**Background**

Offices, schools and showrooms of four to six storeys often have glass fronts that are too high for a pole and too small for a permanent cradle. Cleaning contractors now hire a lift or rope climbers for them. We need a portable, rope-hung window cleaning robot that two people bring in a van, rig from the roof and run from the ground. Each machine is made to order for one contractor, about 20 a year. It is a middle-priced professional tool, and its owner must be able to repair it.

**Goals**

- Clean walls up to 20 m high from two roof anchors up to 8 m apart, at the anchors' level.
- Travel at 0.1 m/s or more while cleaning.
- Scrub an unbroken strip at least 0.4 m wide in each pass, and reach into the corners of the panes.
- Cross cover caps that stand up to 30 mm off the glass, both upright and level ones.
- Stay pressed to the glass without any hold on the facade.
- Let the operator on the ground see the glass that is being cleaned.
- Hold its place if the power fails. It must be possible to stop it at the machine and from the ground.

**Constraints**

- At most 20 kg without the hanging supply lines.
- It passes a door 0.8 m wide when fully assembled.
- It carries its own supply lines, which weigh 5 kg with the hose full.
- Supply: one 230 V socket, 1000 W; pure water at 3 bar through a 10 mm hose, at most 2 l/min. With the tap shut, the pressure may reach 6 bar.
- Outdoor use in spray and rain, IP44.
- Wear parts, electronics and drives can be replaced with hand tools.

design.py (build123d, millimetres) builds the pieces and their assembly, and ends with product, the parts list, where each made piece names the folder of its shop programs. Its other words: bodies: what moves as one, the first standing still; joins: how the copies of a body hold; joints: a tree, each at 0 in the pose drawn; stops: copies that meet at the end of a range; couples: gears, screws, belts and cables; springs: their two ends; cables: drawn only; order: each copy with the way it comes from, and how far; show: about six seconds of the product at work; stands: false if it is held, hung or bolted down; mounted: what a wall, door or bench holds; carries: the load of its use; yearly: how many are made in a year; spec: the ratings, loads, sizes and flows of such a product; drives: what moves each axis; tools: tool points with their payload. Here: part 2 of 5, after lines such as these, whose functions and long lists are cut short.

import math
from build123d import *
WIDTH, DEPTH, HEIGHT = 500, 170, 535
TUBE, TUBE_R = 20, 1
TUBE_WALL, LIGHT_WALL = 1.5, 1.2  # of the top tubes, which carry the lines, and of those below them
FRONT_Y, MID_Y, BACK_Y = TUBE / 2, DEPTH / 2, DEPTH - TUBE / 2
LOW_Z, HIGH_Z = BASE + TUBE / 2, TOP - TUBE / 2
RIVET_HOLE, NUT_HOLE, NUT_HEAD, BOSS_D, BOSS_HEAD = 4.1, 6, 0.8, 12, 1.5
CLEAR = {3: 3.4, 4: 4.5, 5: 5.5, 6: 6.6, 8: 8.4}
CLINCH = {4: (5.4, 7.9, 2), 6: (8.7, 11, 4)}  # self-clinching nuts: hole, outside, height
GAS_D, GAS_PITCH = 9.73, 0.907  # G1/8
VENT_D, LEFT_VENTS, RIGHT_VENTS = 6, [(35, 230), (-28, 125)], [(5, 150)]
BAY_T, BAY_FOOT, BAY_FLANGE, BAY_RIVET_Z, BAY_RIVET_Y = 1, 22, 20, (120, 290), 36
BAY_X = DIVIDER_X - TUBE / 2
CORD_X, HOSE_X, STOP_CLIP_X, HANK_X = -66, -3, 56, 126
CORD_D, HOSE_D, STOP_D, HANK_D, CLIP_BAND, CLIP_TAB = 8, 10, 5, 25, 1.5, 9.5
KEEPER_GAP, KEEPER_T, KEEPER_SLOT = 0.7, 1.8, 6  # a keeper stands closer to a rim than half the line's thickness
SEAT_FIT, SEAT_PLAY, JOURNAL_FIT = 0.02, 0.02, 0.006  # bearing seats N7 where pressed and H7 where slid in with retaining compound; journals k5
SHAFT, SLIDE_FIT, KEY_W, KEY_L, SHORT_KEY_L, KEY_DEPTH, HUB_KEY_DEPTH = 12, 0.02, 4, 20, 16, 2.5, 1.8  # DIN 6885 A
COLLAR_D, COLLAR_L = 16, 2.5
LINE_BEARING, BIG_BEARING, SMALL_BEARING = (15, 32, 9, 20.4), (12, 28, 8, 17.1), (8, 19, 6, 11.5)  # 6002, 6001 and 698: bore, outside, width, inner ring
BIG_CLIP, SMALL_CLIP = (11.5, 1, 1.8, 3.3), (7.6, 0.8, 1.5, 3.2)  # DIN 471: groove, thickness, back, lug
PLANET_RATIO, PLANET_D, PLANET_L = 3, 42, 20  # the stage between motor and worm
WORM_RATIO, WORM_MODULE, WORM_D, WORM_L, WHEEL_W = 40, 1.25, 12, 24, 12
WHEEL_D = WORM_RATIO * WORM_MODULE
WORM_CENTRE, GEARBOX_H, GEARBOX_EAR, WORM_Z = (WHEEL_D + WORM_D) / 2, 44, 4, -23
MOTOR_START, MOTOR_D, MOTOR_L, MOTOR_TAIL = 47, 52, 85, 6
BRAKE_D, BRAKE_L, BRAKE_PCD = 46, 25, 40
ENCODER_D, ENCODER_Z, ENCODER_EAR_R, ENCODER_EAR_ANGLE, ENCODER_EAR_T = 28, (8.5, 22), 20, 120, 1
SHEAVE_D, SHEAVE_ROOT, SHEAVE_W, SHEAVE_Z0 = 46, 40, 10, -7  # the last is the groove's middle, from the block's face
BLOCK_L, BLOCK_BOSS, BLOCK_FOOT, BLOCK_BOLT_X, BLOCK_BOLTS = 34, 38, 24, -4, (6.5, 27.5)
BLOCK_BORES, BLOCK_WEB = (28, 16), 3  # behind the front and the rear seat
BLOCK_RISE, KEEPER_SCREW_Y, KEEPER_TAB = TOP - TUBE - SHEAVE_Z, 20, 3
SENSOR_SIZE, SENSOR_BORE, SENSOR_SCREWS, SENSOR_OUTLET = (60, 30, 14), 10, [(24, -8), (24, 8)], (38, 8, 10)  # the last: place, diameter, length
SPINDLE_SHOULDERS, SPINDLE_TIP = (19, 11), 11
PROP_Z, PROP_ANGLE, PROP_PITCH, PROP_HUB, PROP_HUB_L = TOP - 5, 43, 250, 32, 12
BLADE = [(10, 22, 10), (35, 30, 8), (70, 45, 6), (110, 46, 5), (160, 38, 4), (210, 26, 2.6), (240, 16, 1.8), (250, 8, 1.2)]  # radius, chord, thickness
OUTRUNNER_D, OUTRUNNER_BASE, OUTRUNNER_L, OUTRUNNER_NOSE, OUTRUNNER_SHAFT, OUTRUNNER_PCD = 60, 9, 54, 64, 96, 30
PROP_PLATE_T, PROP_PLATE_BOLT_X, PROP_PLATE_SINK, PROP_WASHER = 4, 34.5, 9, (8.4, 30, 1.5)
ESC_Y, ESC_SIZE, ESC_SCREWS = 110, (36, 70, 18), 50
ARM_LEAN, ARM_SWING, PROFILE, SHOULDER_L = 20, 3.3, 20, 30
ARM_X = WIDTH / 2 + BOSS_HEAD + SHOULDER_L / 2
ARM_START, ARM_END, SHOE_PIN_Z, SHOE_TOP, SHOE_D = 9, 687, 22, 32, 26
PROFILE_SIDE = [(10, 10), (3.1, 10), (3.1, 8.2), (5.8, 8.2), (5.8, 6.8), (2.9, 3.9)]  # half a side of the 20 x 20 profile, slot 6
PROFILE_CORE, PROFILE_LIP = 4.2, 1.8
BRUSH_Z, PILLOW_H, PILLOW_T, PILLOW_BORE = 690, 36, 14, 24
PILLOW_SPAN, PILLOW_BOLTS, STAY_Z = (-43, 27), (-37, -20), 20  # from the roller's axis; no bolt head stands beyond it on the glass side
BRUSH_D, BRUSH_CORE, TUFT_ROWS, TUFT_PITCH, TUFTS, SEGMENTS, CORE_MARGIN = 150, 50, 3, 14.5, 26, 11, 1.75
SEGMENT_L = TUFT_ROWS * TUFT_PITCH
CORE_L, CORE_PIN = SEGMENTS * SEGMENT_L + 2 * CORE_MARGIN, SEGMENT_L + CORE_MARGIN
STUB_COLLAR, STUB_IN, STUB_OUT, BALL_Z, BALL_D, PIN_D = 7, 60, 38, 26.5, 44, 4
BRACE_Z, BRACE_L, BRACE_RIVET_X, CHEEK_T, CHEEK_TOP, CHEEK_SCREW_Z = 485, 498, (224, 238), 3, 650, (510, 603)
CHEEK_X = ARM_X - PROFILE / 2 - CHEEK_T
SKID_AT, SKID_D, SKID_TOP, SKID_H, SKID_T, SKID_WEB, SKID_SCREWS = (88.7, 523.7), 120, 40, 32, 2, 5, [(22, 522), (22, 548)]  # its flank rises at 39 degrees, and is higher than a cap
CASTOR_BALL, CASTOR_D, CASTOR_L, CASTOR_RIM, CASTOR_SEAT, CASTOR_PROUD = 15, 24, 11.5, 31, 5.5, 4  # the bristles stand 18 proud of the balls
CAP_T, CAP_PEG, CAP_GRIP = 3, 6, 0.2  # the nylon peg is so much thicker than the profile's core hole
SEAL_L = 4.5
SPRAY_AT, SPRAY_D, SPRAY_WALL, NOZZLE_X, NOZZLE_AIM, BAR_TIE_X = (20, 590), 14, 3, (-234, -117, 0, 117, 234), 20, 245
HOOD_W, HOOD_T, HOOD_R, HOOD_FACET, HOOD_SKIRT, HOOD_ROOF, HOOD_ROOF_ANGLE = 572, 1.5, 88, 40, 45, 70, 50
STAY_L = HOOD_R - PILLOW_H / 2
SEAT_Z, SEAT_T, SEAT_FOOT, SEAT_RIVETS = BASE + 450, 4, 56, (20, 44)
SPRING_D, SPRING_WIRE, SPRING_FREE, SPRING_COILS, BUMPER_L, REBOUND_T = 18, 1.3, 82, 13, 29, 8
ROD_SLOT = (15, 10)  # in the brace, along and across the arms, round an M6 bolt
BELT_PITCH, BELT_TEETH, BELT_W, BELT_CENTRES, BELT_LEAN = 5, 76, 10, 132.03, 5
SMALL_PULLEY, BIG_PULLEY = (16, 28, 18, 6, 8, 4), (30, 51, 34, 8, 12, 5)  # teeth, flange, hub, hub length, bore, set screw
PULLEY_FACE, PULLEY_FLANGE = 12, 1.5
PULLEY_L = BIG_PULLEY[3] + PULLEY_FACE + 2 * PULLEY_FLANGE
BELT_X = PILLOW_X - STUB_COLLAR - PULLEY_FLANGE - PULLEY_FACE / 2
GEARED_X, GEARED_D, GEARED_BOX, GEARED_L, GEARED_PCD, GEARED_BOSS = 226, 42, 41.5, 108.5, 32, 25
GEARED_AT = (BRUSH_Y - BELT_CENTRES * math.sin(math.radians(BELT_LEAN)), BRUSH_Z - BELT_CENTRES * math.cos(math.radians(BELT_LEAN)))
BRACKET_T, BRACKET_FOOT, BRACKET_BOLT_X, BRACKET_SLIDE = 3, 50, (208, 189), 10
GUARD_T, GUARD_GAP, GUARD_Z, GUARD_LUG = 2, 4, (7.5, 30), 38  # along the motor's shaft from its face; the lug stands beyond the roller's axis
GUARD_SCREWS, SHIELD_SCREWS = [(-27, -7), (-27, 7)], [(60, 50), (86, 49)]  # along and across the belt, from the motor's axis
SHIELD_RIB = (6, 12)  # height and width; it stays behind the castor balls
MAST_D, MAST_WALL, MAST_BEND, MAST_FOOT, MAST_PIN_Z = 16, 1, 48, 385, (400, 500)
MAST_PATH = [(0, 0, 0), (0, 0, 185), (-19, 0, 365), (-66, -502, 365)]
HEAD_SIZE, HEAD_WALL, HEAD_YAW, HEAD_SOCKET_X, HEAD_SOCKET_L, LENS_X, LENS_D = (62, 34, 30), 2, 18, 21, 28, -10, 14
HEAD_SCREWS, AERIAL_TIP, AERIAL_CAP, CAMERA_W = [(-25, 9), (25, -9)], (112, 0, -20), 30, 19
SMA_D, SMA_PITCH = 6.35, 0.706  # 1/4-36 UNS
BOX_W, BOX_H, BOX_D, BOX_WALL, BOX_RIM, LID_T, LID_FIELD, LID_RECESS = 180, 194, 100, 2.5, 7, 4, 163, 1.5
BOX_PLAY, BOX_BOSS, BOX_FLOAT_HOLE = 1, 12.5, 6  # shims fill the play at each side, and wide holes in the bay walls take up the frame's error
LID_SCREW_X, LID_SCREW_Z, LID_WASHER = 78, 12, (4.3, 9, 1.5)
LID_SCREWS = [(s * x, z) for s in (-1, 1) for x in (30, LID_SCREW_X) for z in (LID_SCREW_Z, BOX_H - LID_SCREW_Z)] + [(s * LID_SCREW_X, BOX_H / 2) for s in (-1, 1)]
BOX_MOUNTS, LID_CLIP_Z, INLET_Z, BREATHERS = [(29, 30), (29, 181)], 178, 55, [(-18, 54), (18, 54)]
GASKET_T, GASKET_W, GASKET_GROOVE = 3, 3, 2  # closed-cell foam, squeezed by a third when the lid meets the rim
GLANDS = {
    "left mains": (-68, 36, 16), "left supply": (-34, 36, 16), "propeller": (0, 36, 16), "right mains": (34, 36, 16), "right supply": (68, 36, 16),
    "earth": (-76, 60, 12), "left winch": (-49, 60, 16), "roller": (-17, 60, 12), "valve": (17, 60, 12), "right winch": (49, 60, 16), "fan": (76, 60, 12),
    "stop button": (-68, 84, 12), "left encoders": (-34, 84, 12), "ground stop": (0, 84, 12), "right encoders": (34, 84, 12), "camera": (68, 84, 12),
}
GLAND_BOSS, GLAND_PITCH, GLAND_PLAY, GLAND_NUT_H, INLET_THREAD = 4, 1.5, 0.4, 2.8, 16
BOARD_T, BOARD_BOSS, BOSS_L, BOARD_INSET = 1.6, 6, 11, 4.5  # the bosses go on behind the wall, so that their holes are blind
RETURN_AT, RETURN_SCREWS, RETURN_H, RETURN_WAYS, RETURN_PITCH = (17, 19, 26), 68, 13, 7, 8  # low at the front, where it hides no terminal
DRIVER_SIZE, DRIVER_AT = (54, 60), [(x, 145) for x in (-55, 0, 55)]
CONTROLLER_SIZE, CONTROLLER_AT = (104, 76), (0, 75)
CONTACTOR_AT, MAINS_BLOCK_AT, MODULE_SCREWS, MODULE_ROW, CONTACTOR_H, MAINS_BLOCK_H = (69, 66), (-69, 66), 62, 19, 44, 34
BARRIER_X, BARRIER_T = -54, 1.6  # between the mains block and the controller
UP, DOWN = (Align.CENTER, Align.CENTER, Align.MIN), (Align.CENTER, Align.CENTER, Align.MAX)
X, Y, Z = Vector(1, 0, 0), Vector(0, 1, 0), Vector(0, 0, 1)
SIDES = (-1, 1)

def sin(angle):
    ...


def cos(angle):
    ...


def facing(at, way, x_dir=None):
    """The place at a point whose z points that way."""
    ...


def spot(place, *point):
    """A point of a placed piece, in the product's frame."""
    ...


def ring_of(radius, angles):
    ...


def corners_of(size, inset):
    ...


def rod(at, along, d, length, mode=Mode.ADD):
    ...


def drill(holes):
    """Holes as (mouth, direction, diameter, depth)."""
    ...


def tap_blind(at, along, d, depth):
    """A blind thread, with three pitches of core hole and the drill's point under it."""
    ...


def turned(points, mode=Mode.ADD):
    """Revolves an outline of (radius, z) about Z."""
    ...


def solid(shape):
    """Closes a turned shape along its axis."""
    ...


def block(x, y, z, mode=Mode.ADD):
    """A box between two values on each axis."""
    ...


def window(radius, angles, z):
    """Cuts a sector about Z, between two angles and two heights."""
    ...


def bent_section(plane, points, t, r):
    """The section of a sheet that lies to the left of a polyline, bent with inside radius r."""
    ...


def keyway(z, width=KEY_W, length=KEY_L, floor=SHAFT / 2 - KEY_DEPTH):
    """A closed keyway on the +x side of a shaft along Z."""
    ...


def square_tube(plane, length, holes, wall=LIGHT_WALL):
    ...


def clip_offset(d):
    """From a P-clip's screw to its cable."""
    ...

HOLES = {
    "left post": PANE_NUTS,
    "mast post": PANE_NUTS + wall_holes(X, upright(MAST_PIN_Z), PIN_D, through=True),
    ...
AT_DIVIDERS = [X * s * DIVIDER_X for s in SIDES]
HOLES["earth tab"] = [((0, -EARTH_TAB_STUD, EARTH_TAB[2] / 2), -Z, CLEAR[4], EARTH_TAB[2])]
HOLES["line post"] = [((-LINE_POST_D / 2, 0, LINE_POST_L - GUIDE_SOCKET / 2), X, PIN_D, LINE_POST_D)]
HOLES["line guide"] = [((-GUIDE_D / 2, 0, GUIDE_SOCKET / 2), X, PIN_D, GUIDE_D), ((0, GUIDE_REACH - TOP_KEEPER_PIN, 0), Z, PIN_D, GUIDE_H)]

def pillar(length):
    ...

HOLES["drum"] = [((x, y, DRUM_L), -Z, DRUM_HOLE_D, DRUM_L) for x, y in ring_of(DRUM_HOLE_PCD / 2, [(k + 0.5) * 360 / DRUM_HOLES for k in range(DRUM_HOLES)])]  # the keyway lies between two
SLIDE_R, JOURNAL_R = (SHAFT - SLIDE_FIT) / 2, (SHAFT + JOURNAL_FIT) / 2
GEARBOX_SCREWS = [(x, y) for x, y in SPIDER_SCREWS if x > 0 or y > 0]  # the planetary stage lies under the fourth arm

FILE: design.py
def make_gearbox():
    """Case of the gear motor: it bolts on by z = 0, round the hollow output."""
    worm, r, high, low = Vector(0, -WORM_CENTRE, WORM_Z), WHEEL_D / 2 + 5.5, WORM_Z + WHEEL_W / 2 + 5, WORM_Z - WHEEL_W / 2 - 5
    with BuildPart() as case:
        with BuildSketch():
            Circle(r)
            for x, y in GEARBOX_SCREWS:
                SlotCenterPoint((x / 2, y / 2), (x, y), 12)
        extrude(amount=-GEARBOX_EAR)
        turned([(0, 0), (17, 0), (17, high + 1), (r, high), (r, low), (17, low - 1), (16, -GEARBOX_H), (0, -GEARBOX_H)])
        rod(worm + X * 26, -X, 21, 26 + MOTOR_START)
        rod(worm - X * MOTOR_START, X, PLANET_D, PLANET_L)
        rod(worm - X * MOTOR_START, X, MOTOR_D, 5)
        drill([((0, 0, 0), -Z, 20.2, GEARBOX_H), ((0, 0, high - 3), -Z, WHEEL_D + 4, WHEEL_W + 4), (worm + X * 15, -X, WORM_D + 3, 30), (worm + X * 23, -X, 8.1, 23 + MOTOR_START)])
        drill([((x, y, 0), -Z, CLEAR[4], GEARBOX_EAR) for x, y in GEARBOX_SCREWS])
    return case.part


def make_worm_wheel():
    with BuildPart() as wheel:
        with Locations((0, 0, WORM_Z)):
            Cylinder(WHEEL_D / 2, WHEEL_W)
            Cylinder(WHEEL_D / 2 - 5, WHEEL_W, mode=Mode.SUBTRACT)
            Cylinder(WHEEL_D / 2 - 5, 5)  # web
        rod((0, 0, -1), -Z, 20, GEARBOX_H)
        drill([((0, 0, 0), -Z, SHAFT, GEARBOX_H + 1)])
        block((0, SHAFT / 2 + HUB_KEY_DEPTH), (-KEY_W / 2, KEY_W / 2), (0, -GEARBOX_H - 1), Mode.SUBTRACT)
    return wheel.part


BRAKE_SCREWS = ring_of(BRAKE_PCD / 2, (90, 210, 330))
TERMINAL_AT = (0, -MOTOR_D / 2 - 8, MOTOR_L - 12)


def make_motor_case():
    """Along Z from the gearbox's flange; the brake rubs on its steel end shield."""
    with BuildPart() as case:
        Cylinder(MOTOR_D / 2, MOTOR_L, align=UP)
        chamfer(case.edges().filter_by(GeomType.CIRCLE), 0.6)
        with Locations(TERMINAL_AT):
            Box(18, 12, 18, align=(Align.CENTER, Align.MIN, Align.CENTER))
        drill([((0, 0, 0), Z, 8.1, MOTOR_L), ((0, 0, 8), Z, 35, MOTOR_L - 20)])
        drill([((x, y, MOTOR_L), -Z, 3, 7) for x, y in BRAKE_SCREWS])
    return case.part


def make_armature():
    with BuildPart() as rotor:
        rod((0, 0, -MOTOR_START - 22), Z, 8, MOTOR_START + 21 + MOTOR_L)
        rod((0, 0, -MOTOR_START - WORM_L / 2), Z, WORM_D - 0.4, WORM_L)
        rod((0, 0, 12), Z, 34, 46)
        rod((0, 0, 58), Z, 18, 12)  # commutator
        rod((0, 0, MOTOR_L - 1), Z, MOTOR_TAIL, BRAKE_L + 11)
        keyway(MOTOR_L + 4.5, 2, 8, MOTOR_TAIL / 2 - 1.2)
    return rotor.part


ENCODER_EAR = ring_of(ENCODER_EAR_R, [ENCODER_EAR_ANGLE])[0]


def make_brake_body():
    """Closed all round the disc; it seals on the motor's end shield, and on the shaft."""
    r, lip = BRAKE_D / 2, MOTOR_TAIL / 2 + 0.05
    with BuildPart() as body:
        turned([(17, 0), (r, 0), (r, BRAKE_L), (lip, BRAKE_L), (lip, BRAKE_L - 4), (5.75, BRAKE_L - 4), (5.75, 4), (17, 4)])
        drill([((x, y, 0), Z, 3.2, BRAKE_L) for x, y in BRAKE_SCREWS] + [((*ENCODER_EAR, BRAKE_L), -Z, 3, 7)])
    return body.part


def make_brake_disc():
    with BuildPart() as disc:
        turned([(MOTOR_TAIL / 2, 0), (16.5, 0), (16.5, 4), (5.25, 4), (5.25, 8), (MOTOR_TAIL / 2, 8)])
        block((0, MOTOR_TAIL / 2 + 1), (-1, 1), (0, 8), Mode.SUBTRACT)
    return disc.part


ENCODER_PLUG, ENCODER_HUB, ENCODER_SCREW_Z = (0, -ENCODER_D / 2 - 5, sum(ENCODER_Z) / 2), 7, 5.5


def make_encoder_case():
    """Potted, and carried by its own sealed bearing on the hub; one screw holds its torque arm on z = 0."""
    r, (low, high) = ENCODER_D / 2, ENCODER_Z
    with BuildPart() as case:
        with Locations(Rot(0, 0, ENCODER_EAR_ANGLE) * Pos(r - 1, 0, 0)):
            Box(ENCODER_EAR_R + 4 - r, 7, ENCODER_EAR_T, align=(Align.MIN, Align.CENTER, Align.MIN))
            Box(1.5, 7, low + 3, align=(Align.MIN, Align.CENTER, Align.MIN))
        turned([(5.05, low), (r, low), (r, high - 1), (r - 1, high), (0, high), (0, 19.3), (8.3, 19.3), (8.3, 16.7), (5.05, 16.7)])
        with Locations(ENCODER_PLUG):
            Box(12, 6.5, 7, align=(Align.CENTER, Align.MIN, Align.CENTER))
        drill([((*ENCODER_EAR, 0), Z, CLEAR[3], ENCODER_EAR_T)])
    return case.part


def make_encoder_disc():
    """Blind hub and magnet; the set screw lies outside the case."""
    bore = MOTOR_TAIL / 2 + 0.015
    with BuildPart() as disc:
        turned([(bore, 3), (ENCODER_HUB, 3), (ENCODER_HUB, 8), (5, 8), (5, 17), (8, 17), (8, 19), (0, 19), (0, 13), (bore, 13)])
        drill([(Z * ENCODER_SCREW_Z, X, 3, ENCODER_HUB)])
    return disc.part


SHEAVE_GROOVE, SMALL_GROOVE_W = 3, 1.1  # the line's groove at its root, and the circlip's
SPINDLE_R, SPINDLE_END = (SMALL_BEARING[0] + JOURNAL_FIT) / 2, BLOCK_L + SPINDLE_TIP
NECK_R, REAR_BEARING_Z = (LINE_BEARING[0] + JOURNAL_FIT) / 2, BLOCK_L - SMALL_BEARING[2]
SHEAVE_SHAPE = [(SHEAVE_D / 2, SHEAVE_Z0 - SHEAVE_W / 2), (SHEAVE_D / 2, SHEAVE_Z0 + SHEAVE_W / 2), (SPINDLE_SHOULDERS[0] / 2, SHEAVE_Z0 + SHEAVE_W / 2), (SPINDLE_SHOULDERS[0] / 2, 0),
                (NECK_R, 0), (NECK_R, LINE_BEARING[2]), (SPINDLE_SHOULDERS[1] / 2, REAR_BEARING_Z), (SPINDLE_R, REAR_BEARING_Z),
                (SPINDLE_R, BLOCK_L + 2), (SPINDLE_R - 0.4, BLOCK_L + 2.4), (MOTOR_TAIL / 2, BLOCK_L + 2.4), (MOTOR_TAIL / 2, SPINDLE_END - 0.4), (MOTOR_TAIL / 2 - 0.4, SPINDLE_END)]


def make_measuring_roller():
    """Sheave and spindle in one; z = 0 is the shoulder that meets the first bearing."""
    rim, root, clip = SHEAVE_D / 2, SHEAVE_ROOT / 2, SMALL_CLIP[0] / 2
    with BuildPart() as roller:
        turned(solid(SHEAVE_SHAPE))
        turned([(rim, SHEAVE_Z0 - SHEAVE_GROOVE), (root, SHEAVE_Z0 - SHEAVE_GROOVE / 2), (root, SHEAVE_Z0 + SHEAVE_GROOVE / 2), (rim, SHEAVE_Z0 + SHEAVE_GROOVE)], Mode.SUBTRACT)
        turned([(clip, BLOCK_L), (SPINDLE_R, BLOCK_L), (SPINDLE_R, BLOCK_L + SMALL_GROOVE_W), (clip, BLOCK_L + SMALL_GROOVE_W)], Mode.SUBTRACT)
    return roller.part


BLOCK_THREADS = [((BLOCK_BOLT_X, BLOCK_RISE, z), -Y, 5, 10) for z in BLOCK_BOLTS]
BLOCK_THREADS += [((-BLOCK_BOSS / 2, KEEPER_SCREW_Y, BLOCK_L / 2), X, 4, 8.5), ((*ENCODER_EAR, BLOCK_L), -Z, 3, 6)]  # for keeper and encoder


def make_roller_block():
    """Bearing block of a measuring roller; it hangs under a high cross tube by its +y face."""
    (front, rear), (wide, narrow) = [(bearing[1] + SEAT_PLAY) / 2 for bearing in (LINE_BEARING, SMALL_BEARING)], [d / 2 for d in BLOCK_BORES]
    deep, web, side = LINE_BEARING[2], REAR_BEARING_Z - BLOCK_WEB, -BLOCK_BOSS / 2
    with BuildPart() as housing:
        with BuildSketch() as outline:
            Circle(BLOCK_BOSS / 2)
            with Locations((side, 0)):
                Rectangle(BLOCK_FOOT, BLOCK_RISE, align=(Align.MIN, Align.MIN))
            fillet(outline.vertices().sort_by_distance((side + BLOCK_FOOT, BLOCK_BOSS / 2))[0], 8)
        extrude(amount=BLOCK_L)
        turned([(0, 0), (front + 0.4, 0), (front, 0.4), (front, deep), (wide, deep), (wide, web), (narrow, web), (narrow, REAR_BEARING_Z), (rear, REAR_BEARING_Z), (rear, BLOCK_L - 0.4),
                (rear + 0.4, BLOCK_L), (0, BLOCK_L)], Mode.SUBTRACT)
        for thread in BLOCK_THREADS:
            tap_blind(*thread)
    return housing.part


def make_roller_keeper():
    """Rings the measuring roller, and fills the gap behind it. The line passes two closed windows."""
    inner, front, side, back = SHEAVE_D / 2 + KEEPER_GAP, SHEAVE_Z0 - SHEAVE_W / 2 - 1, -BLOCK_BOSS / 2, -1.4
    bore, outer, slot = LINE_BEARING[1] / 2 + 0.5, inner + KEEPER_T, [SHEAVE_Z0 + s * KEEPER_SLOT / 2 for s in SIDES]
    with BuildPart() as keeper:
        block((side - KEEPER_TAB, side), (0, KEEPER_SCREW_Y + 5), (back, BLOCK_L / 2 + 5))
        Cylinder(outer, -front, align=DOWN)
        turned([(0, 0), (bore, 0), (bore, back), (inner, back), (inner, front), (0, front)], Mode.SUBTRACT)
        window(outer, (222, 254), slot)
        window(outer, (23, 55), slot)
        drill([((side, KEEPER_SCREW_Y, BLOCK_L / 2), -X, CLEAR[4], KEEPER_TAB)])
    return keeper.part


def make_limit_sensor():
    """Lies on the roof. The line runs through its coil, which sees the steel whippings at both ends of the travel wherever they pass in the bore."""
    (length, width, height), (outlet, outlet_d, outlet_l) = SENSOR_SIZE, SENSOR_OUTLET
    with BuildPart() as sensor:
        with BuildSketch():
            with Locations(((length - width) / 2, 0)):
                SlotOverall(length, width)
            Circle(SENSOR_BORE / 2, mode=Mode.SUBTRACT)
        extrude(amount=height)
        chamfer(sensor.edges().group_by(Axis.Z)[-1], 1)
        rod(X * outlet, -Z, outlet_d, outlet_l)
        drill([((x, y, 0), Z, CLEAR[4], height) for x, y in SENSOR_SCREWS])
    return sensor.part


# Propeller unit; z points away from the glass

OUTRUNNER_SCREWS = ring_of(OUTRUNNER_PCD / 2, range(45, 360, 90))


def make_propeller_plate():
    with BuildPart() as plate:
        with BuildSketch() as outline:
            Circle(OUTRUNNER_D / 2)
            with Locations((0, HIGH_Z - PROP_Z)):
                SlotCenterToCenter(2 * PROP_PLATE_BOLT_X, TUBE)
            fillet([v for v in outline.vertices() if abs(math.hypot(v.X, v.Y) - OUTRUNNER_D / 2) < 0.01], 4)
            Circle(6, mode=Mode.SUBTRACT)  # for the shaft's end
            with Locations(*[(s * PROP_PLATE_BOLT_X, HIGH_Z - PROP_Z) for s in SIDES]):
                Circle(CLEAR[5] / 2, mode=Mode.SUBTRACT)
        extrude(amount=PROP_PLATE_T)
        with Locations(*[facing((x, y, 0), -Z) for x, y in OUTRUNNER_SCREWS]):
            CounterSinkHole(CLEAR[4] / 2, PROP_PLATE_SINK / 2, counter_sink_angle=90)
    return plate.part


def make_outrunner_stator():
    r = OUTRUNNER_D / 2
    with BuildPart() as stator:
        turned([(4.05, 0), (r - 4, 0), (r, 4), (r, OUTRUNNER_BASE), (10, OUTRUNNER_BASE), (10, 15), (r - 5, 15), (r - 5, 42), (10, 42), (10, 46), (4.05, 46)])
        drill([((x, y, 0), Z, 4, 7.5) for x, y in OUTRUNNER_SCREWS])
    return stator.part


def make_outrunner_bell():
    r, skirt = OUTRUNNER_D / 2, OUTRUNNER_BASE + 1
    with BuildPart() as bell:
        turned([(0, 0.5), (4, 0.5), (4, 46.2), (12, 46.2), (r - 4.5, 44), (r - 4.5, skirt), (r, skirt), (r, 45), (r - 2, 49), (r - 8, OUTRUNNER_L), (14, OUTRUNNER_L),
                (14, OUTRUNNER_NOSE), (4, OUTRUNNER_NOSE), (4, OUTRUNNER_SHAFT - 0.6), (3.4, OUTRUNNER_SHAFT), (0, OUTRUNNER_SHAFT)])
        drill([((x, y, OUTRUNNER_L), -Z, 8, 10) for x, y in ring_of(20, range(0, 360, 60))])  # cooling
    return bell.part


def make_propeller():
    with BuildPart() as blade:
        for radius, chord, thick in BLADE:
            twist = min(math.degrees(math.atan(PROP_PITCH / (2 * math.pi * radius))), 0.8 * (radius - BLADE[0][0]) + 5)
            with BuildSketch(Plane.YZ.offset(radius)):
                with Locations((0, PROP_HUB_L / 2)):
                    Ellipse(chord / 2, thick / 2, rotation=twist)
        loft()
    with BuildPart() as propeller:
        Cylinder(PROP_HUB / 2, PROP_HUB_L, align=UP)
        with PolarLocations(0, 2):
            add(blade.part)
        drill([((0, 0, 0), Z, 8.05, PROP_HUB_L)])
    return propeller.part


def make_speed_controller():
    with BuildPart() as case:
        Box(*ESC_SIZE, align=DOWN)
        fillet(case.edges().filter_by(Axis.Z), 3)
        with Locations((0, -6, -ESC_SIZE[2])):
            with GridLocations(5, 0, 6, 1):
                Box(2.5, 44, 10, mode=Mode.SUBTRACT)  # fins
        drill([((0, s * ESC_SCREWS / 2, 0), -Z, 4, 8) for s in SIDES])
    return case.part


# Roller arms

HOLES["arm"] = [((0, PROFILE / 2, z), -Y, d, PROFILE) for z, d in ((SHOE_PIN_Z, PIN_D), *[(BRUSH_Z + z, CLEAR[5]) for z in PILLOW_BOLTS])]
PROFILE_OUTLINE = [(x * c - y * s, x * s + y * c) for c, s in ((1, 0), (0, 1), (-1, 0), (0, -1)) for x, y in PROFILE_SIDE + [(-x, y) for x, y in PROFILE_SIDE[:0:-1]]]


def make_arm():
    with BuildPart() as arm:
        with BuildSketch(Plane.XY.offset(ARM_START)):
            Polygon(*PROFILE_OUTLINE, align=None)
            Circle(PROFILE_CORE / 2, mode=Mode.SUBTRACT)
        extrude(amount=ARM_END - ARM_START)
        drill(HOLES["arm"])
    return arm.part


SHOE_W, SHOE_BORE = SHOULDER_L - 0.6, 8.2
HOLES["arm shoe"] = [((-SHOE_W / 2, 0, 0), X, SHOE_BORE, SHOE_W)]


def make_arm_shoe():
    with BuildPart() as shoe:
        block((-SHOE_W / 2, SHOE_W / 2), (-SHOE_D / 2, SHOE_D / 2), (-ARM_START - 1, SHOE_TOP))
        fillet(shoe.edges().filter_by(Axis.X).group_by(Axis.Z)[0], 6)
        with Locations((0, 0, ARM_START)):
            Box(PROFILE + 0.4, PROFILE + 0.4, SHOE_TOP, align=UP, mode=Mode.SUBTRACT)
        drill([*HOLES["arm shoe"], ((0, SHOE_D / 2, SHOE_PIN_Z), -Y, PIN_D, SHOE_D)])
    return shoe.part


def make_brace():
    with BuildPart() as brace:
        add(square_tube(Plane.YZ, BRACE_L, HOLES["brace"], TUBE_WALL))
        with BuildSketch(Plane.XZ):
            with Locations(*AT_DIVIDERS):
                SlotOverall(*ROD_SLOT, rotation=90)
        extrude(amount=TUBE / 2, both=True, mode=Mode.SUBTRACT)
    return brace.part


def on_drive(along, across):
    """The arms' y and z of a point that is given along and across the belt."""
    return GEARED_AT[0] + along * sin(BELT_LEAN) + across * cos(BELT_LEAN), GEARED_AT[1] + along * cos(BELT_LEAN) - across * sin(BELT_LEAN)


def cheek(side):
    """Plate on an arm's inner face, for skid and spray bar, with a tab for the brace."""
    t, edge, tab = CHEEK_T, PROFILE / 2, (BRACE_Z - TUBE / 2, BRACE_Z + TUBE / 2)
    wide, narrow = SPRAY_AT[0] + 12, SPRAY_AT[0] + 4
    with BuildPart() as plate:
        with BuildSketch(Plane.YZ.offset(CHEEK_X)) as outline:
            Polygon((-edge, tab[0]), (edge - t, tab[0]), (edge - t, tab[1]), (edge - 2 * t, tab[1]), (edge - 2 * t, tab[1] + t), (narrow, tab[1] + t), (wide, tab[1] + 17),
                    (wide, SPRAY_AT[1] + 2), (narrow, SPRAY_AT[1] + 22), (narrow, CHEEK_TOP), (-edge, CHEEK_TOP), align=None)
            fillet([v for v in outline.vertices() if v.X > edge + 1], 8)
            for centres, d in (([(0, z) for z in CHEEK_SCREW_Z], CLEAR[5]), (SKID_SCREWS, CLEAR[4]), ([SPRAY_AT], 10)):
                with Locations(*centres):
                    Circle(d / 2, mode=Mode.SUBTRACT)
        extrude(amount=t)
        extrude(bent_section(Plane.XY.offset(tab[0]), [(BRACE_RIVET_X[0] - 8, edge), (CHEEK_X, edge), (CHEEK_X, -edge)], t, t), TUBE, dir=Z)
        drill([((x, edge, BRACE_Z), Y, RIVET_HOLE + 0.1, t) for x in BRACE_RIVET_X])
        if side < 0:
            drill([((CHEEK_X, *on_drive(*at)), X, CLEAR[3], t) for at in SHIELD_SCREWS])
            mirror(about=Plane.YZ, mode=Mode.REPLACE)
    return plate.part


def make_left_cheek():
    return cheek(-1)


def make_right_cheek():
    return cheek(1)


HOLES["pillow"] = [((STAY_Z, PILLOW_H / 2, PILLOW_T / 2), -Y, CLEAR[5], PILLOW_H)]
PILLOW_THREADS = [((x, s * PILLOW_H / 2, PILLOW_T / 2), Y * -s, 5, 11) for s in SIDES for x in PILLOW_BOLTS]  # in both sides, so that it fits either arm


def make_pillow():
    seat, deep = (BIG_BEARING[1] + SEAT_PLAY) / 2, BIG_BEARING[2]
    with BuildPart() as pillow:
        with BuildSketch():
            with Locations((sum(PILLOW_SPAN) / 2, 0)):
                RectangleRounded(PILLOW_SPAN[1] - PILLOW_SPAN[0], PILLOW_H, 1.5)
        extrude(amount=PILLOW_T)
        turned([(0, 0), (seat + 0.4, 0), (seat, 0.4), (seat, deep), (PILLOW_BORE / 2, deep), (PILLOW_BORE / 2, PILLOW_T), (0, PILLOW_T)], Mode.SUBTRACT)
        drill(HOLES["pillow"])
        for thread in PILLOW_THREADS:
            tap_blind(*thread)
    return pillow.part


def make_pillow_seal():
    r, lip = PILLOW_BORE / 2, SLIDE_R - 0.02
    with BuildPart() as seal:
        turned([(lip, 0), (lip + 1.2, 0), (lip + 1.6, -SEAL_L + 1), (r - 1.2, -SEAL_L + 1), (r - 1.2, 0), (r, 0), (r, -SEAL_L), (lip + 0.6, -SEAL_L), (lip, -1)])
    return seal.part


def make_arm_cap():
    with BuildPart() as cap:
        Box(PROFILE, PROFILE, CAP_T, align=UP)
        fillet(cap.edges().group_by(Axis.Z)[-1], 2)
        Cylinder((PROFILE_CORE + CAP_GRIP) / 2, CAP_PEG, align=DOWN)
    return cap.part


def stub_pins(pulley):
    return [((0, SHAFT / 2, z), -Y, PIN_D, SHAFT) for z in (BALL_Z, -STUB_COLLAR - pulley - CORE_PIN)]


PULLEY_KEY_Z = -STUB_COLLAR - PULLEY_L / 2 - 1


def stub_shape(pulley):
    r, journal, end = SLIDE_R, BIG_BEARING[2], -STUB_COLLAR - pulley - STUB_IN
    return [(r - 0.5, end), (r, end + 0.5), (r, -STUB_COLLAR), (COLLAR_D / 2, -STUB_COLLAR), (COLLAR_D / 2, 0), (JOURNAL_R, 0), (JOURNAL_R, journal), (r, journal + 1),
            (r, STUB_OUT - 0.5), (r - 0.5, STUB_OUT)]

def stub(pulley):
    """Axle of one end of the roller; z = 0 is the shoulder that meets the bearing, and z points outward."""
    with BuildPart() as axle:
        turned(solid(stub_shape(pulley)))
        drill(stub_pins(pulley))
        if pulley:
            keyway(PULLEY_KEY_Z, length=SHORT_KEY_L)
    return axle.part


def make_drive_stub():
    return stub(PULLEY_L)


def make_idle_stub():
    return stub(0)


def make_brush_core():
    r, plug = BRUSH_CORE / 2 - 0.5, STUB_IN + 2
    with BuildPart() as core:
        turned([(SHAFT / 2, 0), (r, 0), (r, CORE_L), (SHAFT / 2, CORE_L), (SHAFT / 2, CORE_L - plug), (r - 3, CORE_L - plug), (r - 3, plug), (SHAFT / 2, plug)])
        drill([((0, r, z), -Y, PIN_D, 2 * r) for z in (CORE_PIN, CORE_L - CORE_PIN)])
    return core.part


def tufts(places, root, tip, start):
    """Flared tufts that stand out from the origin of each place, from radius start to the brush's."""
    with Locations(*[place * Pos(0, 0, start) for place in places]):
        Cone(root / 2, tip / 2, BRUSH_D / 2 - start, align=UP)


def make_tuft_rows():
    r = BRUSH_CORE / 2
    with BuildPart() as rows:
        rod((0, 0, 3), Z, BRUSH_CORE, SEGMENT_L - 6)
        ways = [ring_of(1, [(k + row / 2) * 360 / TUFTS for k in range(TUFTS)]) for row in range(TUFT_ROWS)]
        tufts([facing((0, 0, (row + 0.5) * TUFT_PITCH), way) for row in range(TUFT_ROWS) for way in ways[row]], 4.5, 10, r - 0.3)
        drill([((0, 0, 0), Z, BRUSH_CORE - 1, SEGMENT_L)])
    return rows.part


def make_end_brush():
    """Half a ball of tufts, for the corners of a pane."""
    r, back, ways = BALL_D / 2, BALL_Z - PILLOW_T - 4, []
    for row, rise in enumerate(range(0, 91, 10)):
        count = max(round(32 * cos(rise)), 1)
        ways += [Vector(*way, sin(rise)) for way in ring_of(cos(rise), [(k + row % 2 / 2) * 360 / count for k in range(count)])]
    with BuildPart() as brush:
        Sphere(r, rotation=(45, 90, 0))
        split(bisect_by=Plane.XY.offset(-back))
        tufts([facing((0, 0, 0), way) for way in ways if abs(way.Y) < 0.995], 3.2, 7.5, r - 0.5)  # none in the pin's way
        drill([((0, 0, -back), Z, SHAFT, back + STUB_OUT - BALL_Z + 1), ((0, r, 0), -Y, PIN_D, BALL_D)])
    return brush.part


def make_hood_stay():
    return pillar(STAY_L)


def make_hood():
    """Keeps the spray off the propeller; its origin lies on the roller's axis."""
    skirt = (-HOOD_R + HOOD_SKIRT * sin(ARM_LEAN), -HOOD_SKIRT * cos(ARM_LEAN))
    roof = (-HOOD_R + HOOD_ROOF * sin(HOOD_ROOF_ANGLE), HOOD_FACET + HOOD_ROOF * cos(HOOD_ROOF_ANGLE))
    with BuildPart() as hood:
        extrude(bent_section(Plane.YZ, [skirt, (-HOOD_R, 0), (-HOOD_R, HOOD_FACET), roof], HOOD_T, 4), HOOD_W / 2, both=True)
        drill([((s * ARM_X, -HOOD_R, STAY_Z), -Y, CLEAR[5], HOOD_T) for s in SIDES])
    return hood.part


NOZZLE_PITCH = 0.75
NOZZLE_THREADS = [((x, 0, SPRAY_D / 2), -Z, 6, SPRAY_D / 2) for x in NOZZLE_X]
SPRAY_THREAD_L, SPRAY_CORE, SPRAY_CORE_L = 9, 8.8, 12


def make_spray_bar():
    with BuildPart() as bar:
        with BuildSketch(Plane.YZ):
            Circle(SPRAY_D / 2)
            Circle(SPRAY_D / 2 - SPRAY_WALL, mode=Mode.SUBTRACT)
        extrude(amount=CHEEK_X, both=True)
        drill([(X * s * CHEEK_X, X * -s, d, deep) for s in SIDES for d, deep in ((GAS_D, SPRAY_THREAD_L), (SPRAY_CORE, SPRAY_CORE_L))])  # G1/8 at both ends; plug, elbow and nozzles go in with thread sealant
        drill(NOZZLE_THREADS)
    return bar.part


GEARED_SCREWS = ring_of(GEARED_PCD / 2, range(45, 360, 90))


def make_motor_bracket():
    """Carries the roller's motor; its slots on the brace tighten the belt."""
    t, (my, mz), edge, start = BRACKET_T, GEARED_AT, -TUBE / 2, BRACE_Z - 16
    low, high = edge - 2 * t, my - 23
    with BuildPart() as bracket:
        extrude(bent_section(Plane.XY.offset(start), [(BRACKET_FOOT - GEARED_X, edge), (-GEARED_X - t, edge), (-GEARED_X - t, low - t)], t, t), 44, dir=Z)
        with BuildSketch(Plane.YZ.offset(-GEARED_X)) as web:
            Polygon((low, start), (low, start + 44), (low - 2, start + 44), (low - 2, mz + 23), (high, mz + 23), (high, mz - 23), (low - 18, start), align=None)
            fillet([v for v in web.vertices() if v.X < low - 10 or v.Y > mz], 6)
            with Locations(GEARED_AT):
                Circle(GEARED_BOSS / 2 + 0.1, mode=Mode.SUBTRACT)
                with Locations(*GEARED_SCREWS):
                    Circle(CLEAR[4] / 2, mode=Mode.SUBTRACT)
            with Locations(*[on_drive(*at) for at in GUARD_SCREWS]):
                Circle(CLEAR[3] / 2, mode=Mode.SUBTRACT)
        extrude(amount=-t)
        with BuildSketch(Plane.XZ.offset(-edge)):
            with Locations(*[(-x, BRACE_Z) for x in BRACKET_BOLT_X]):
                SlotCenterToCenter(BRACKET_SLIDE, CLEAR[5], rotation=90)
        extrude(amount=t, mode=Mode.SUBTRACT)
    return bracket.part


def make_geared_motor():
    with BuildPart() as motor:
        Cylinder(GEARED_D / 2, GEARED_BOX, align=DOWN)
        chamfer(motor.edges().filter_by(GeomType.CIRCLE), 0.4)
        Cylinder(GEARED_D / 2 - 0.1, GEARED_L, align=DOWN)
        fillet(motor.edges().group_by(Axis.Z)[0], 1.2)
        Cylinder(GEARED_BOSS / 2, 2.5, align=UP)
        rod((0, 0, -GEARED_L), -Z, 13, 6)  # sealed cable entry
        drill([((x, y, 0), -Z, 4, 8) for x, y in GEARED_SCREWS] + [((0, 0, -8), Z, 8.2, 11)])
    return motor.part


def make_geared_shaft():
    with BuildPart() as shaft:
        rod((0, 0, -8), Z, 8, 30)
        block((3, 4), (-4, 4), (6, 22), Mode.SUBTRACT)
    return shaft.part


def belt_point(s, h):
    """The point s along the belt's pitch line, clockwise from the top of the small pulley, and h outside it."""
    r1, r2 = [pulley[0] * BELT_PITCH / (2 * math.pi) for pulley in (SMALL_PULLEY, BIG_PULLEY)]
    a = math.asin((r1 - r2) / BELT_CENTRES)
    run, wrap = BELT_CENTRES * math.cos(a), r2 * (math.pi - 2 * a)
    if s < run:
        return (r1 + h) * math.sin(a) + s * math.cos(a), (r1 + h) * math.cos(a) - s * math.sin(a)
    if s < run + wrap:
        t = math.pi / 2 - a - (s - run) / r2
        return BELT_CENTRES + (r2 + h) * math.cos(t), (r2 + h) * math.sin(t)
    if (s := s - run - wrap) < run:
        return BELT_CENTRES + (r2 + h) * math.sin(a) - s * math.cos(a), -(r2 + h) * math.cos(a) - s * math.sin(a)
    t = a - math.pi / 2 - (s - run) / r1
    return (r1 + h) * math.cos(t), (r1 + h) * math.sin(t)


def make_belt():
    tooth = [(-1.3, -0.5), (-0.9, -1.7), (0.9, -1.7), (1.3, -0.5)]
    with BuildPart() as belt:
        with BuildSketch():
            Polygon(*[belt_point(k * BELT_PITCH / 2, 0.5) for k in range(2 * BELT_TEETH)][::-1], align=None)
            Polygon(*[belt_point((k + 0.5) * BELT_PITCH + u, h) for k in range(BELT_TEETH) for u, h in tooth][::-1], align=None, mode=Mode.SUBTRACT)
        extrude(amount=BELT_W / 2, both=True)
    return belt.part


def pulley(sizes, tooth, centre, keyed):
    """A T5 pulley on its hub's end; one groove meets that tooth of the belt."""
    teeth, flange, hub, hub_l, bore, screw = sizes
    r, (x, y) = teeth * BELT_PITCH / (2 * math.pi) - 0.42, belt_point((tooth + 0.5) * BELT_PITCH, 0)
    with BuildPart() as wheel:
        Cylinder(hub / 2, hub_l, align=UP)
        with Locations((0, 0, hub_l), (0, 0, hub_l + PULLEY_FLANGE + PULLEY_FACE)):
            Cylinder(flange / 2, PULLEY_FLANGE, align=UP)
        with BuildSketch(Plane.XY.offset(hub_l + PULLEY_FLANGE)):
            Circle(r)
            with PolarLocations(r, teeth, math.degrees(math.atan2(y, x - centre))):
                Polygon((0.3, 1.7), (-1.95, 0.9), (-1.95, -0.9), (0.3, -1.7), align=None, mode=Mode.SUBTRACT)
        extrude(amount=PULLEY_FACE)
        drill([((0, 0, 0), Z, bore, PULLEY_L), ((0, 0, hub_l / 2), X, screw, hub / 2)])
        if keyed:
            block((0, bore / 2 + HUB_KEY_DEPTH), (-KEY_W / 2, KEY_W / 2), (0, PULLEY_L), Mode.SUBTRACT)
    return wheel.part


def make_motor_pulley():
    return pulley(SMALL_PULLEY, BELT_TEETH - 3, 0, False)


def make_roller_pulley():
    return pulley(BIG_PULLEY, 34, BELT_CENTRES, True)


def round_belt(z, gap):
    """The outline that lies so far outside both pulleys' flanges."""
    r1, r2 = SMALL_PULLEY[1] / 2 + gap, BIG_PULLEY[1] / 2 + gap
    s = (r1 - r2) / BELT_CENTRES
    c = math.sqrt(1 - s * s)
    with BuildSketch(Plane.XY.offset(z)) as outline:
        Circle(r1)
        with Locations((BELT_CENTRES, 0)):
            Circle(r2)
        Polygon((r1 * s, -r1 * c), (BELT_CENTRES + r2 * s, -r2 * c), (BELT_CENTRES + r2 * s, r2 * c), (r1 * s, r1 * c), align=None)
    return outline.sketch


GUARD_RIM, GUARD_SPAN = BELT_CENTRES + BIG_PULLEY[1] / 2 + GUARD_GAP, (-BRUSH_D, BELT_CENTRES + BRUSH_D)
GUARD_LUG_AT = Vector(BELT_CENTRES + GUARD_LUG, -BRACKET_T, BELT_X - GEARED_X)


def make_belt_guard():
    """Both sides and the outer half of the belt's case; it slides on over the shafts, and comes off with three screws."""
    (low, high), t = GUARD_Z, GUARD_T
    with BuildPart() as guard:
        extrude(round_belt(low, GUARD_GAP + t), high - low, dir=Z)
        block((GUARD_RIM, GUARD_LUG_AT.X + 8), (GUARD_LUG_AT.Y, 0), (low, high))
        extrude(round_belt(low + t, GUARD_GAP), high - low - 2 * t, dir=Z, mode=Mode.SUBTRACT)
        block(GUARD_SPAN, (0, BRUSH_D), (low + t, high - t), Mode.SUBTRACT)
        for x, z, d in ((0, low, SMALL_PULLEY[2] + 4), (BELT_CENTRES, low, BIG_PULLEY[2] + 8), (BELT_CENTRES, high - t, COLLAR_D + 8)):
            with BuildSketch(Plane.XY.offset(z)):
                with Locations((x, BRUSH_D / 2)):
                    SlotCenterToCenter(BRUSH_D, d, rotation=90)
            extrude(amount=t, mode=Mode.SUBTRACT)
        with Locations(Rot(0, 0, -BELT_LEAN) * Pos(CHEEK_TOP + 4 - GEARED_AT[1], -PROFILE / 2 - 1 - GEARED_AT[0], high - t)):  # the cheek closes the rest of this side
            Box(2 * BELT_CENTRES, BRUSH_D, t, align=(Align.MAX, Align.MIN, Align.MIN), mode=Mode.SUBTRACT)
        block((-32, -22), (-12, 12), (BRACKET_T, BRACKET_T + 9))  # foot
        block((-22, -14), (-12, 12), (low, low + t))
        drill([((x, y, BRACKET_T), Z, 2.3, 7.5) for x, y in GUARD_SCREWS])
        with BuildSketch(Plane(GUARD_LUG_AT, X, Y)):
            SlotCenterToCenter(3, CLEAR[3])  # it follows the motor when the belt is tightened
        extrude(amount=BRACKET_T, mode=Mode.SUBTRACT)
    return guard.part


def make_belt_shield():
    """The half of the belt's case that faces the glass; it stays on the left cheek."""
    low, face, (near, far) = GUARD_Z[0] + GUARD_T + 0.5, CHEEK_X - GEARED_X, SHIELD_SCREWS
    with BuildPart() as shield:
        extrude(round_belt(face - SHIELD_RIB[1], GUARD_GAP + SHIELD_RIB[0]), SHIELD_RIB[1], dir=Z)
        block((GUARD_SPAN[0], near[0]), (-BRUSH_D, BRUSH_D), (low, face), Mode.SUBTRACT)
        extrude(round_belt(low, GUARD_GAP + GUARD_T), face - low, dir=Z)
        block((GUARD_RIM - 1, GUARD_LUG_AT.X + 5), (0, 9), (low, face))
        with BuildSketch(Plane.XY.offset(face)):
            Polygon((near[0] - 4.5, 0), (far[0] + 4.5, 0), (far[0] + 4.5, far[1]), (near[0] - 4.5, near[1]), align=None)
        extrude(amount=-3)
        for x, y in SHIELD_SCREWS:
            rod((x, y, face), -Z, 8, 9)
        extrude(round_belt(low, GUARD_GAP), face - low, dir=Z, mode=Mode.SUBTRACT)
        block(GUARD_SPAN, (0, -BRUSH_D), (low, face), Mode.SUBTRACT)
        drill([((x, y, face), -Z, 2.3, 7.5) for x, y in SHIELD_SCREWS] + [(GUARD_LUG_AT, Y, 2.3, BRACKET_T + 7.5)])
    return shield.part


SKID_FACE = Pos(0, *SKID_AT) * Rot(ARM_LEAN - 90, 0, 0)  # the skid's flat top; z points at the glass
SKID_X = CHEEK_X + CHEEK_T + SKID_WEB / 2


def make_skid():
    """A cone round a ball castor. It clears caps 30 high, and keeps the arm off them in a gust. Its web bolts to a cheek."""
    spread, foot = (SKID_D - SKID_TOP) / 2 / SKID_H, [(PROFILE / 2 + 0.5, z + s * 12) for s, (_, z) in zip(SIDES, SKID_SCREWS)]
    wall, seat = SKID_T * math.hypot(1, spread), SKID_FACE * Pos(0, 0, -CASTOR_SEAT)
    ridge = [spot(SKID_FACE, 0, s * (SKID_TOP / 2 + spread * deep - wall / 2), -deep) for s, deep in ((-1, SKID_H - 4), (-1, 1), (1, 1), (1, SKID_H - 4))]
    with BuildPart() as skid:
        with Locations(SKID_FACE):
            Cone(SKID_D / 2, SKID_TOP / 2, SKID_H, align=DOWN)
            with Locations((0, 0, -SKID_T)):
                Cone(SKID_D / 2 - wall, SKID_TOP / 2 + spread * SKID_T - wall, SKID_H - SKID_T, align=DOWN, mode=Mode.SUBTRACT)
            Cylinder(CASTOR_RIM / 2 + SKID_T + 0.3, CASTOR_SEAT + SKID_T, align=DOWN)
            Cylinder(CASTOR_D / 2 + SKID_T, CASTOR_SEAT + CASTOR_L + SKID_T + 0.5, align=DOWN)
        with BuildSketch(Plane.YZ):
            Polygon(*foot, *[(p.Y, p.Z) for p in ridge], align=None)
            with Locations(*SKID_SCREWS):
                Circle(CLEAR[4] / 2, mode=Mode.SUBTRACT)
        extrude(amount=SKID_WEB / 2, both=True)
        with Locations(seat):
            Cylinder(CASTOR_RIM / 2 + 0.3, CASTOR_SEAT, align=UP, mode=Mode.SUBTRACT)
            Cylinder(CASTOR_D / 2 + 0.1, CASTOR_L + 0.5, align=DOWN, mode=Mode.SUBTRACT)
    return skid.part


CASTOR_CENTRE = CASTOR_SEAT + CASTOR_PROUD - CASTOR_BALL / 2  # over the seat


def make_castor_cup():
    with BuildPart() as cup:
        turned(solid([(CASTOR_D / 2 - 1, -CASTOR_L), (CASTOR_D / 2, 1 - CASTOR_L), (CASTOR_D / 2, 0), (CASTOR_RIM / 2, 0), (CASTOR_RIM / 2, 2.8), (12, 2.8), (9, CASTOR_SEAT)]))
        with Locations((0, 0, CASTOR_CENTRE)):
            Sphere(CASTOR_BALL / 2 + 0.05, mode=Mode.SUBTRACT)
    return cup.part


def make_castor_ball():
    with BuildPart() as ball:
        Sphere(CASTOR_BALL / 2)
    return ball.part


SEAT_Y = (DEPTH + SEAT_T - MID_Y) * cos(ARM_LEAN) - (SEAT_Z - LOW_Z) * sin(ARM_LEAN)  # the seat's face, among the arms' sizes
SEAT_HOLE = BRACE_Z - (DEPTH + SEAT_T - MID_Y) * sin(ARM_LEAN) - (SEAT_Z - LOW_Z) * cos(ARM_LEAN)  # from its bend
SPRING_L = -TUBE / 2 - SEAT_Y


def make_spring_seat():
    lean, leg = Vector(0, sin(ARM_LEAN), cos(ARM_LEAN)), SEAT_HOLE + 12
    with BuildPart() as seat:
        extrude(bent_section(Plane.YZ, [(SEAT_T, -SEAT_FOOT), (SEAT_T, 0), (SEAT_T + leg * lean.Y, leg * lean.Z)], SEAT_T, 4), TUBE / 2, both=True)
        drill([((0, 0, -z), Y, RIVET_HOLE + 0.1, SEAT_T) for z in SEAT_RIVETS] + [(Y * SEAT_T + lean * SEAT_HOLE, X.cross(lean), CLINCH[6][0], SEAT_T)])
    return seat.part


def sleeve(bore, outside, length):
    with BuildPart() as ring:
        with BuildSketch():
            Circle(outside / 2)
            Circle(bore / 2, mode=Mode.SUBTRACT)
        extrude(amount=length)
    return ring.part


BUMPER, REBOUND = (6.4, 14), (6.4, 18)  # bore, outside


def make_arm_spring():
    return sleeve(SPRING_D - 2 * SPRING_WIRE, SPRING_D, SPRING_L)


def make_bumper():
    return sleeve(*BUMPER, BUMPER_L)


def make_rebound_pad():
    return sleeve(*REBOUND, REBOUND_T)


# Mast and head

MAST_WAY = (Vector(MAST_PATH[-1]) - Vector(MAST_PATH[-2])).normalized()
HEAD_TURN = Rot(0, 0, HEAD_YAW)
SOCKET_WAY, SOCKET_AT = spot(HEAD_TURN.inverse(), *-MAST_WAY), Vector(HEAD_SOCKET_X, HEAD_SIZE[1] / 2 + 4, 0)
HEAD_PIN = HEAD_SOCKET_L / 2  # from the mast's end
HOLES["mast"] = [((MAST_D / 2, 0, z - MAST_FOOT), -X, PIN_D, MAST_D) for z in MAST_PIN_Z] + [(Vector(MAST_PATH[-1]) - MAST_WAY * HEAD_PIN + Z * (MAST_D / 2), -Z, PIN_D, MAST_D)]


def make_mast():
    with BuildPart() as mast:
        with BuildLine():
            FilletPolyline(*MAST_PATH, radius=MAST_BEND)
        with BuildSketch():
            Circle(MAST_D / 2)
            Circle(MAST_D / 2 - MAST_WALL, mode=Mode.SUBTRACT)
        sweep()
        drill(HOLES["mast"])
    return mast.part


CAMERA_LEAD_AT, AERIAL_AT = (4, HEAD_SIZE[1] / 2, -8), (-HEAD_SIZE[0] / 2, 4, -4)


def make_head_case():
    """Open toward -y; the lens looks back at robot and glass."""
    (w, d, h), wall = HEAD_SIZE, HEAD_WALL
    with BuildPart() as case:
        Box(w, d, h)
        fillet(case.edges().filter_by(Axis.Y), 4)
        rod(SOCKET_AT - SOCKET_WAY * 12, SOCKET_WAY, MAST_D + 8, HEAD_SOCKET_L + 12)
        with BuildSketch(Plane.XZ.offset(wall - d / 2)):
            RectangleRounded(w - 2 * wall, h - 2 * wall, 2)
        extrude(amount=d, mode=Mode.SUBTRACT)
        for x, z in HEAD_SCREWS:
            rod((x, -d / 2, z), Y, 9, d - 1)
        drill([((x, -d / 2, z), Y, 2.3, 10) for x, z in HEAD_SCREWS])
        drill([(SOCKET_AT, SOCKET_WAY, MAST_D + 0.3, HEAD_SOCKET_L), (SOCKET_AT + SOCKET_WAY * HEAD_PIN + Z * h / 2, -Z, PIN_D, h)])
        drill([((LENS_X, d / 2, 0), -Y, LENS_D + 0.3, wall), (CAMERA_LEAD_AT, -Y, 5.4, wall), (AERIAL_AT, X, 6.5, wall)])
    return case.part


def make_head_lid():
    (w, d, h), wall = HEAD_SIZE, HEAD_WALL
    with BuildPart() as lid:
        with BuildSketch(Plane.XZ):
            RectangleRounded(w, h, 4)
            with Locations(*HEAD_SCREWS):
                Circle(CLEAR[3] / 2, mode=Mode.SUBTRACT)
        extrude(amount=wall)
        chamfer(lid.faces().sort_by(Axis.Y)[0].outer_wire().edges(), 0.6)
    return lid.part


def make_camera():
    """Camera with its video transmitter; its front lies on y = 0."""
    with BuildPart() as camera:
        block((-CAMERA_W / 2, CAMERA_W / 2), (0, -16), (-CAMERA_W / 2, CAMERA_W / 2))
        block((-4, 22), (-16, -24), (-10, 10))
        rod((0, 0, 0), Y, LENS_D, 14)
        drill([((0, 14, 0), -Y, LENS_D - 4, 1)])
    return camera.part


def make_aerial():
    """Elbow plug and stem, which is bent round under the head."""
    low = -HEAD_SIZE[2] / 2 - AERIAL_AT[2] - 4
    with BuildPart() as aerial:
        with BuildLine():
            FilletPolyline((-14, 0, 0), (-14, 0, low), Vector(AERIAL_TIP) - Vector(AERIAL_AT), radius=7)
        with BuildSketch(Plane.XY.shift_origin((-14, 0, 0))):
            Circle(2)
        sweep()
        rod((HEAD_WALL + 2, 0, 0), -X, SMA_D, 8)
        rod((0, 0, 0), -X, 9, 10)
        block((-10, -19), (-6, 6), (-5, 6))
    return aerial.part


def make_aerial_cap():
    r = AERIAL_CAP / 2
    with BuildPart() as cap:
        turned([(0, 0), (2, 0), (2, -8), (4, -8), (5, -2), (r - 2, 1), (r, 3), (r, 9), (r - 3, 13), (r - 8, 15), (0, 15.5)])
    return cap.part


# Control box

BOX_BACK = BOX_D - BOX_WALL
BOARD_SCREWS = [(cx + x, cz + z) for size, places in ((DRIVER_SIZE, DRIVER_AT), (CONTROLLER_SIZE, [CONTROLLER_AT])) for cx, cz in places for x, z in corners_of(size, BOARD_INSET)]
MODULE_HOLES = [(x, z + s * MODULE_SCREWS / 2) for x, z in (CONTACTOR_AT, MAINS_BLOCK_AT) for s in SIDES]
RETURN_HOLES = [Vector(RETURN_AT) + X * s * RETURN_SCREWS / 2 for s in SIDES]
LID_CLIP_AT = (HOSE_X - clip_offset(HOSE_D), LID_CLIP_Z)


def box_outline(y, outer, inner=None):
    """The box's outline at y, set in by outer; with inner, a ring."""
    with BuildSketch(Plane.XZ.offset(-y)) as outline:
        with Locations((0, BOX_H / 2)):
            RectangleRounded(BOX_W - 2 * outer, BOX_H - 2 * outer, 9 - outer)
            if inner:
                RectangleRounded(BOX_W - 2 * inner, BOX_H - 2 * inner, 9 - inner, mode=Mode.SUBTRACT)
    return outline.sketch


def make_control_box():
    side, (_, block_z) = BAY_X - BAY_T - BOX_PLAY, MAINS_BLOCK_AT
    with BuildPart() as box:
        extrude(box_outline(0, 0), BOX_D, dir=Y)
        extrude(box_outline(5, BOX_WALL), BOX_BACK - 5, dir=Y, mode=Mode.SUBTRACT)
        extrude(box_outline(0, BOX_RIM), 5, dir=Y, mode=Mode.SUBTRACT)
        for x, z in LID_SCREWS:
            out, up = (x / LID_SCREW_X if abs(x) == LID_SCREW_X else 0), (z - BOX_H / 2) / (BOX_H / 2 - LID_SCREW_Z)  # toward the walls that carry the boss
            block((x - 5 + 5 * min(out, 0), x + 5 + 5 * max(out, 0)), (0, 14), (z - 5 + 5 * min(up, 0), z + 5 + 5 * max(up, 0)))
        extrude(box_outline(0, 1.5, GASKET_W + 2.5), GASKET_GROOVE, dir=Y, mode=Mode.SUBTRACT)
        for x, y, d in GLANDS.values():
            rod((x, y, 0), Z, d + 7, GLAND_BOSS)
        for x, z in BOARD_SCREWS + MODULE_HOLES:
            rod((x, BOX_BACK - BOARD_BOSS, z), Y, 7, BOSS_L)
        for at in RETURN_HOLES:
            block((at.X - 3.5, at.X + 3.5), (at.Y, at.Y + BOSS_L - 1.5), (0, at.Z + 3.5))  # posts on the floor
        block([BARRIER_X + s * BARRIER_T / 2 for s in SIDES], (BOX_BACK - BOARD_BOSS - MAINS_BLOCK_H, BOX_BACK), [block_z + s * (MODULE_SCREWS / 2 + 6) for s in SIDES])
        for s in SIDES:
            for y, z in BOX_MOUNTS:
                rod((s * (side - 1), y, z), X * -s, 11, BOX_BOSS - 1)
                with Locations(facing((s * side, y, z), X * -s)):
                    Cone(4.5, 5.5, 1, align=UP)  # lead-in
        drill([((x, 0, z), Y, 3.3, 12) for x, z in LID_SCREWS] + [((s * side, y, z), X * -s, 3.3, BOX_BOSS - 1.8) for s in SIDES for y, z in BOX_MOUNTS])
        drill([((x, BOX_BACK - BOARD_BOSS, z), Y, 2.3, BOSS_L - 2.5) for x, z in BOARD_SCREWS + MODULE_HOLES] + [(at, Y, 2.3, BOSS_L - 1.5) for at in RETURN_HOLES])
        drill([((x, y, 0), Z, d + GLAND_PLAY, GLAND_BOSS) for x, y, d in GLANDS.values()])  # for M12 and M16 glands
    return box.part


def make_box_lid():
    with BuildPart() as lid:
        extrude(box_outline(0, 0), LID_T, dir=-Y)
        chamfer(lid.faces().sort_by(Axis.Y)[0].edges(), 1)
        block((-BOX_W / 2 + 18, BOX_W / 2 - 18), (0, -LID_RECESS), (18, LID_FIELD - 6), Mode.SUBTRACT)  # thin field
        block((-BOX_W / 2, BOX_W / 2), (-LID_T, 1 - LID_T), (LID_FIELD, LID_FIELD + 2), Mode.SUBTRACT)  # drip groove
        rod((CORD_X, -LID_T, INLET_Z), Y, INLET_THREAD + 7, GLAND_BOSS)
        rod((LID_CLIP_AT[0], 0, LID_CLIP_AT[1]), Y, 10, 10)
        drill([((x, 0, z), -Y, CLEAR[4], LID_T) for x, z in LID_SCREWS] + [((x, 0, z), -Y, VENT_D, LID_T) for x, z in BREATHERS])
        drill([((CORD_X, -LID_T, INLET_Z), Y, INLET_THREAD + GLAND_PLAY, GLAND_BOSS), ((LID_CLIP_AT[0], -LID_T, LID_CLIP_AT[1]), Y, 3.3, 12.2)])
    return lid.part


def make_box_gasket():
    with BuildPart() as gasket:
        extrude(box_outline(GASKET_GROOVE, 2, 2 + GASKET_W), GASKET_T, dir=-Y)
    return gasket.part


def make_box_shim():
    """Its screw stands on the origin, and its tail points along x."""
    with BuildPart() as shim:
        with BuildSketch():
            with Locations((9, 0)):
                RectangleRounded(32, 14, 2)
            with Locations((-5, 0)):
                SlotCenterToCenter(10, CLEAR[4], mode=Mode.SUBTRACT)
        extrude(amount=BOX_PLAY)
    return shim.part


def board(size):
    with BuildPart() as laminate:
        with BuildSketch():
            Rectangle(*size)
            with Locations(*corners_of(size, BOARD_INSET)):
                Circle(1.6, mode=Mode.SUBTRACT)
        extrude(amount=BOARD_T)
    return laminate.part


def make_driver_board():
    return board(DRIVER_SIZE)


def make_controller_board():
    return board(CONTROLLER_SIZE)


def module(height):
    """A panel-mount part on two screws, with a step for its terminals at each end."""
    with BuildPart() as case:
        Box(26, MODULE_SCREWS + 8, 1.6, align=UP)
        Box(26, MODULE_SCREWS - 12, 0.6 * height, align=UP)
        Box(26, 26, height, align=UP)
        drill([((0, s * MODULE_SCREWS / 2, 0), Z, 3.2, 1.6) for s in SIDES])
        drill([((x, s * MODULE_ROW, 0.6 * height), -Z, 5, 5) for x in (-8, 0, 8) for s in SIDES])
    return case.part


def make_contactor():
    return module(CONTACTOR_H)


def make_mains_block():
    return module(MAINS_BLOCK_H)


def make_return_block():
    """The wires go in from +x, and their screws face +z."""
    with BuildPart() as strip:
        Box(12, RETURN_SCREWS + 8, 2, align=UP)
        Box(12, RETURN_WAYS * RETURN_PITCH + 2, RETURN_H, align=UP)
        drill([((0, s * RETURN_SCREWS / 2, 0), Z, 3.2, 2) for s in SIDES])
        with Locations((0, 0, RETURN_H)):
            with GridLocations(0, RETURN_PITCH, 1, RETURN_WAYS):
                Hole(2.5, 5)
        with Locations(facing((6, 0, RETURN_H / 2), X, Z)):
            with GridLocations(0, RETURN_PITCH, 1, RETURN_WAYS):
                Hole(2.1, 9)
    return strip.part
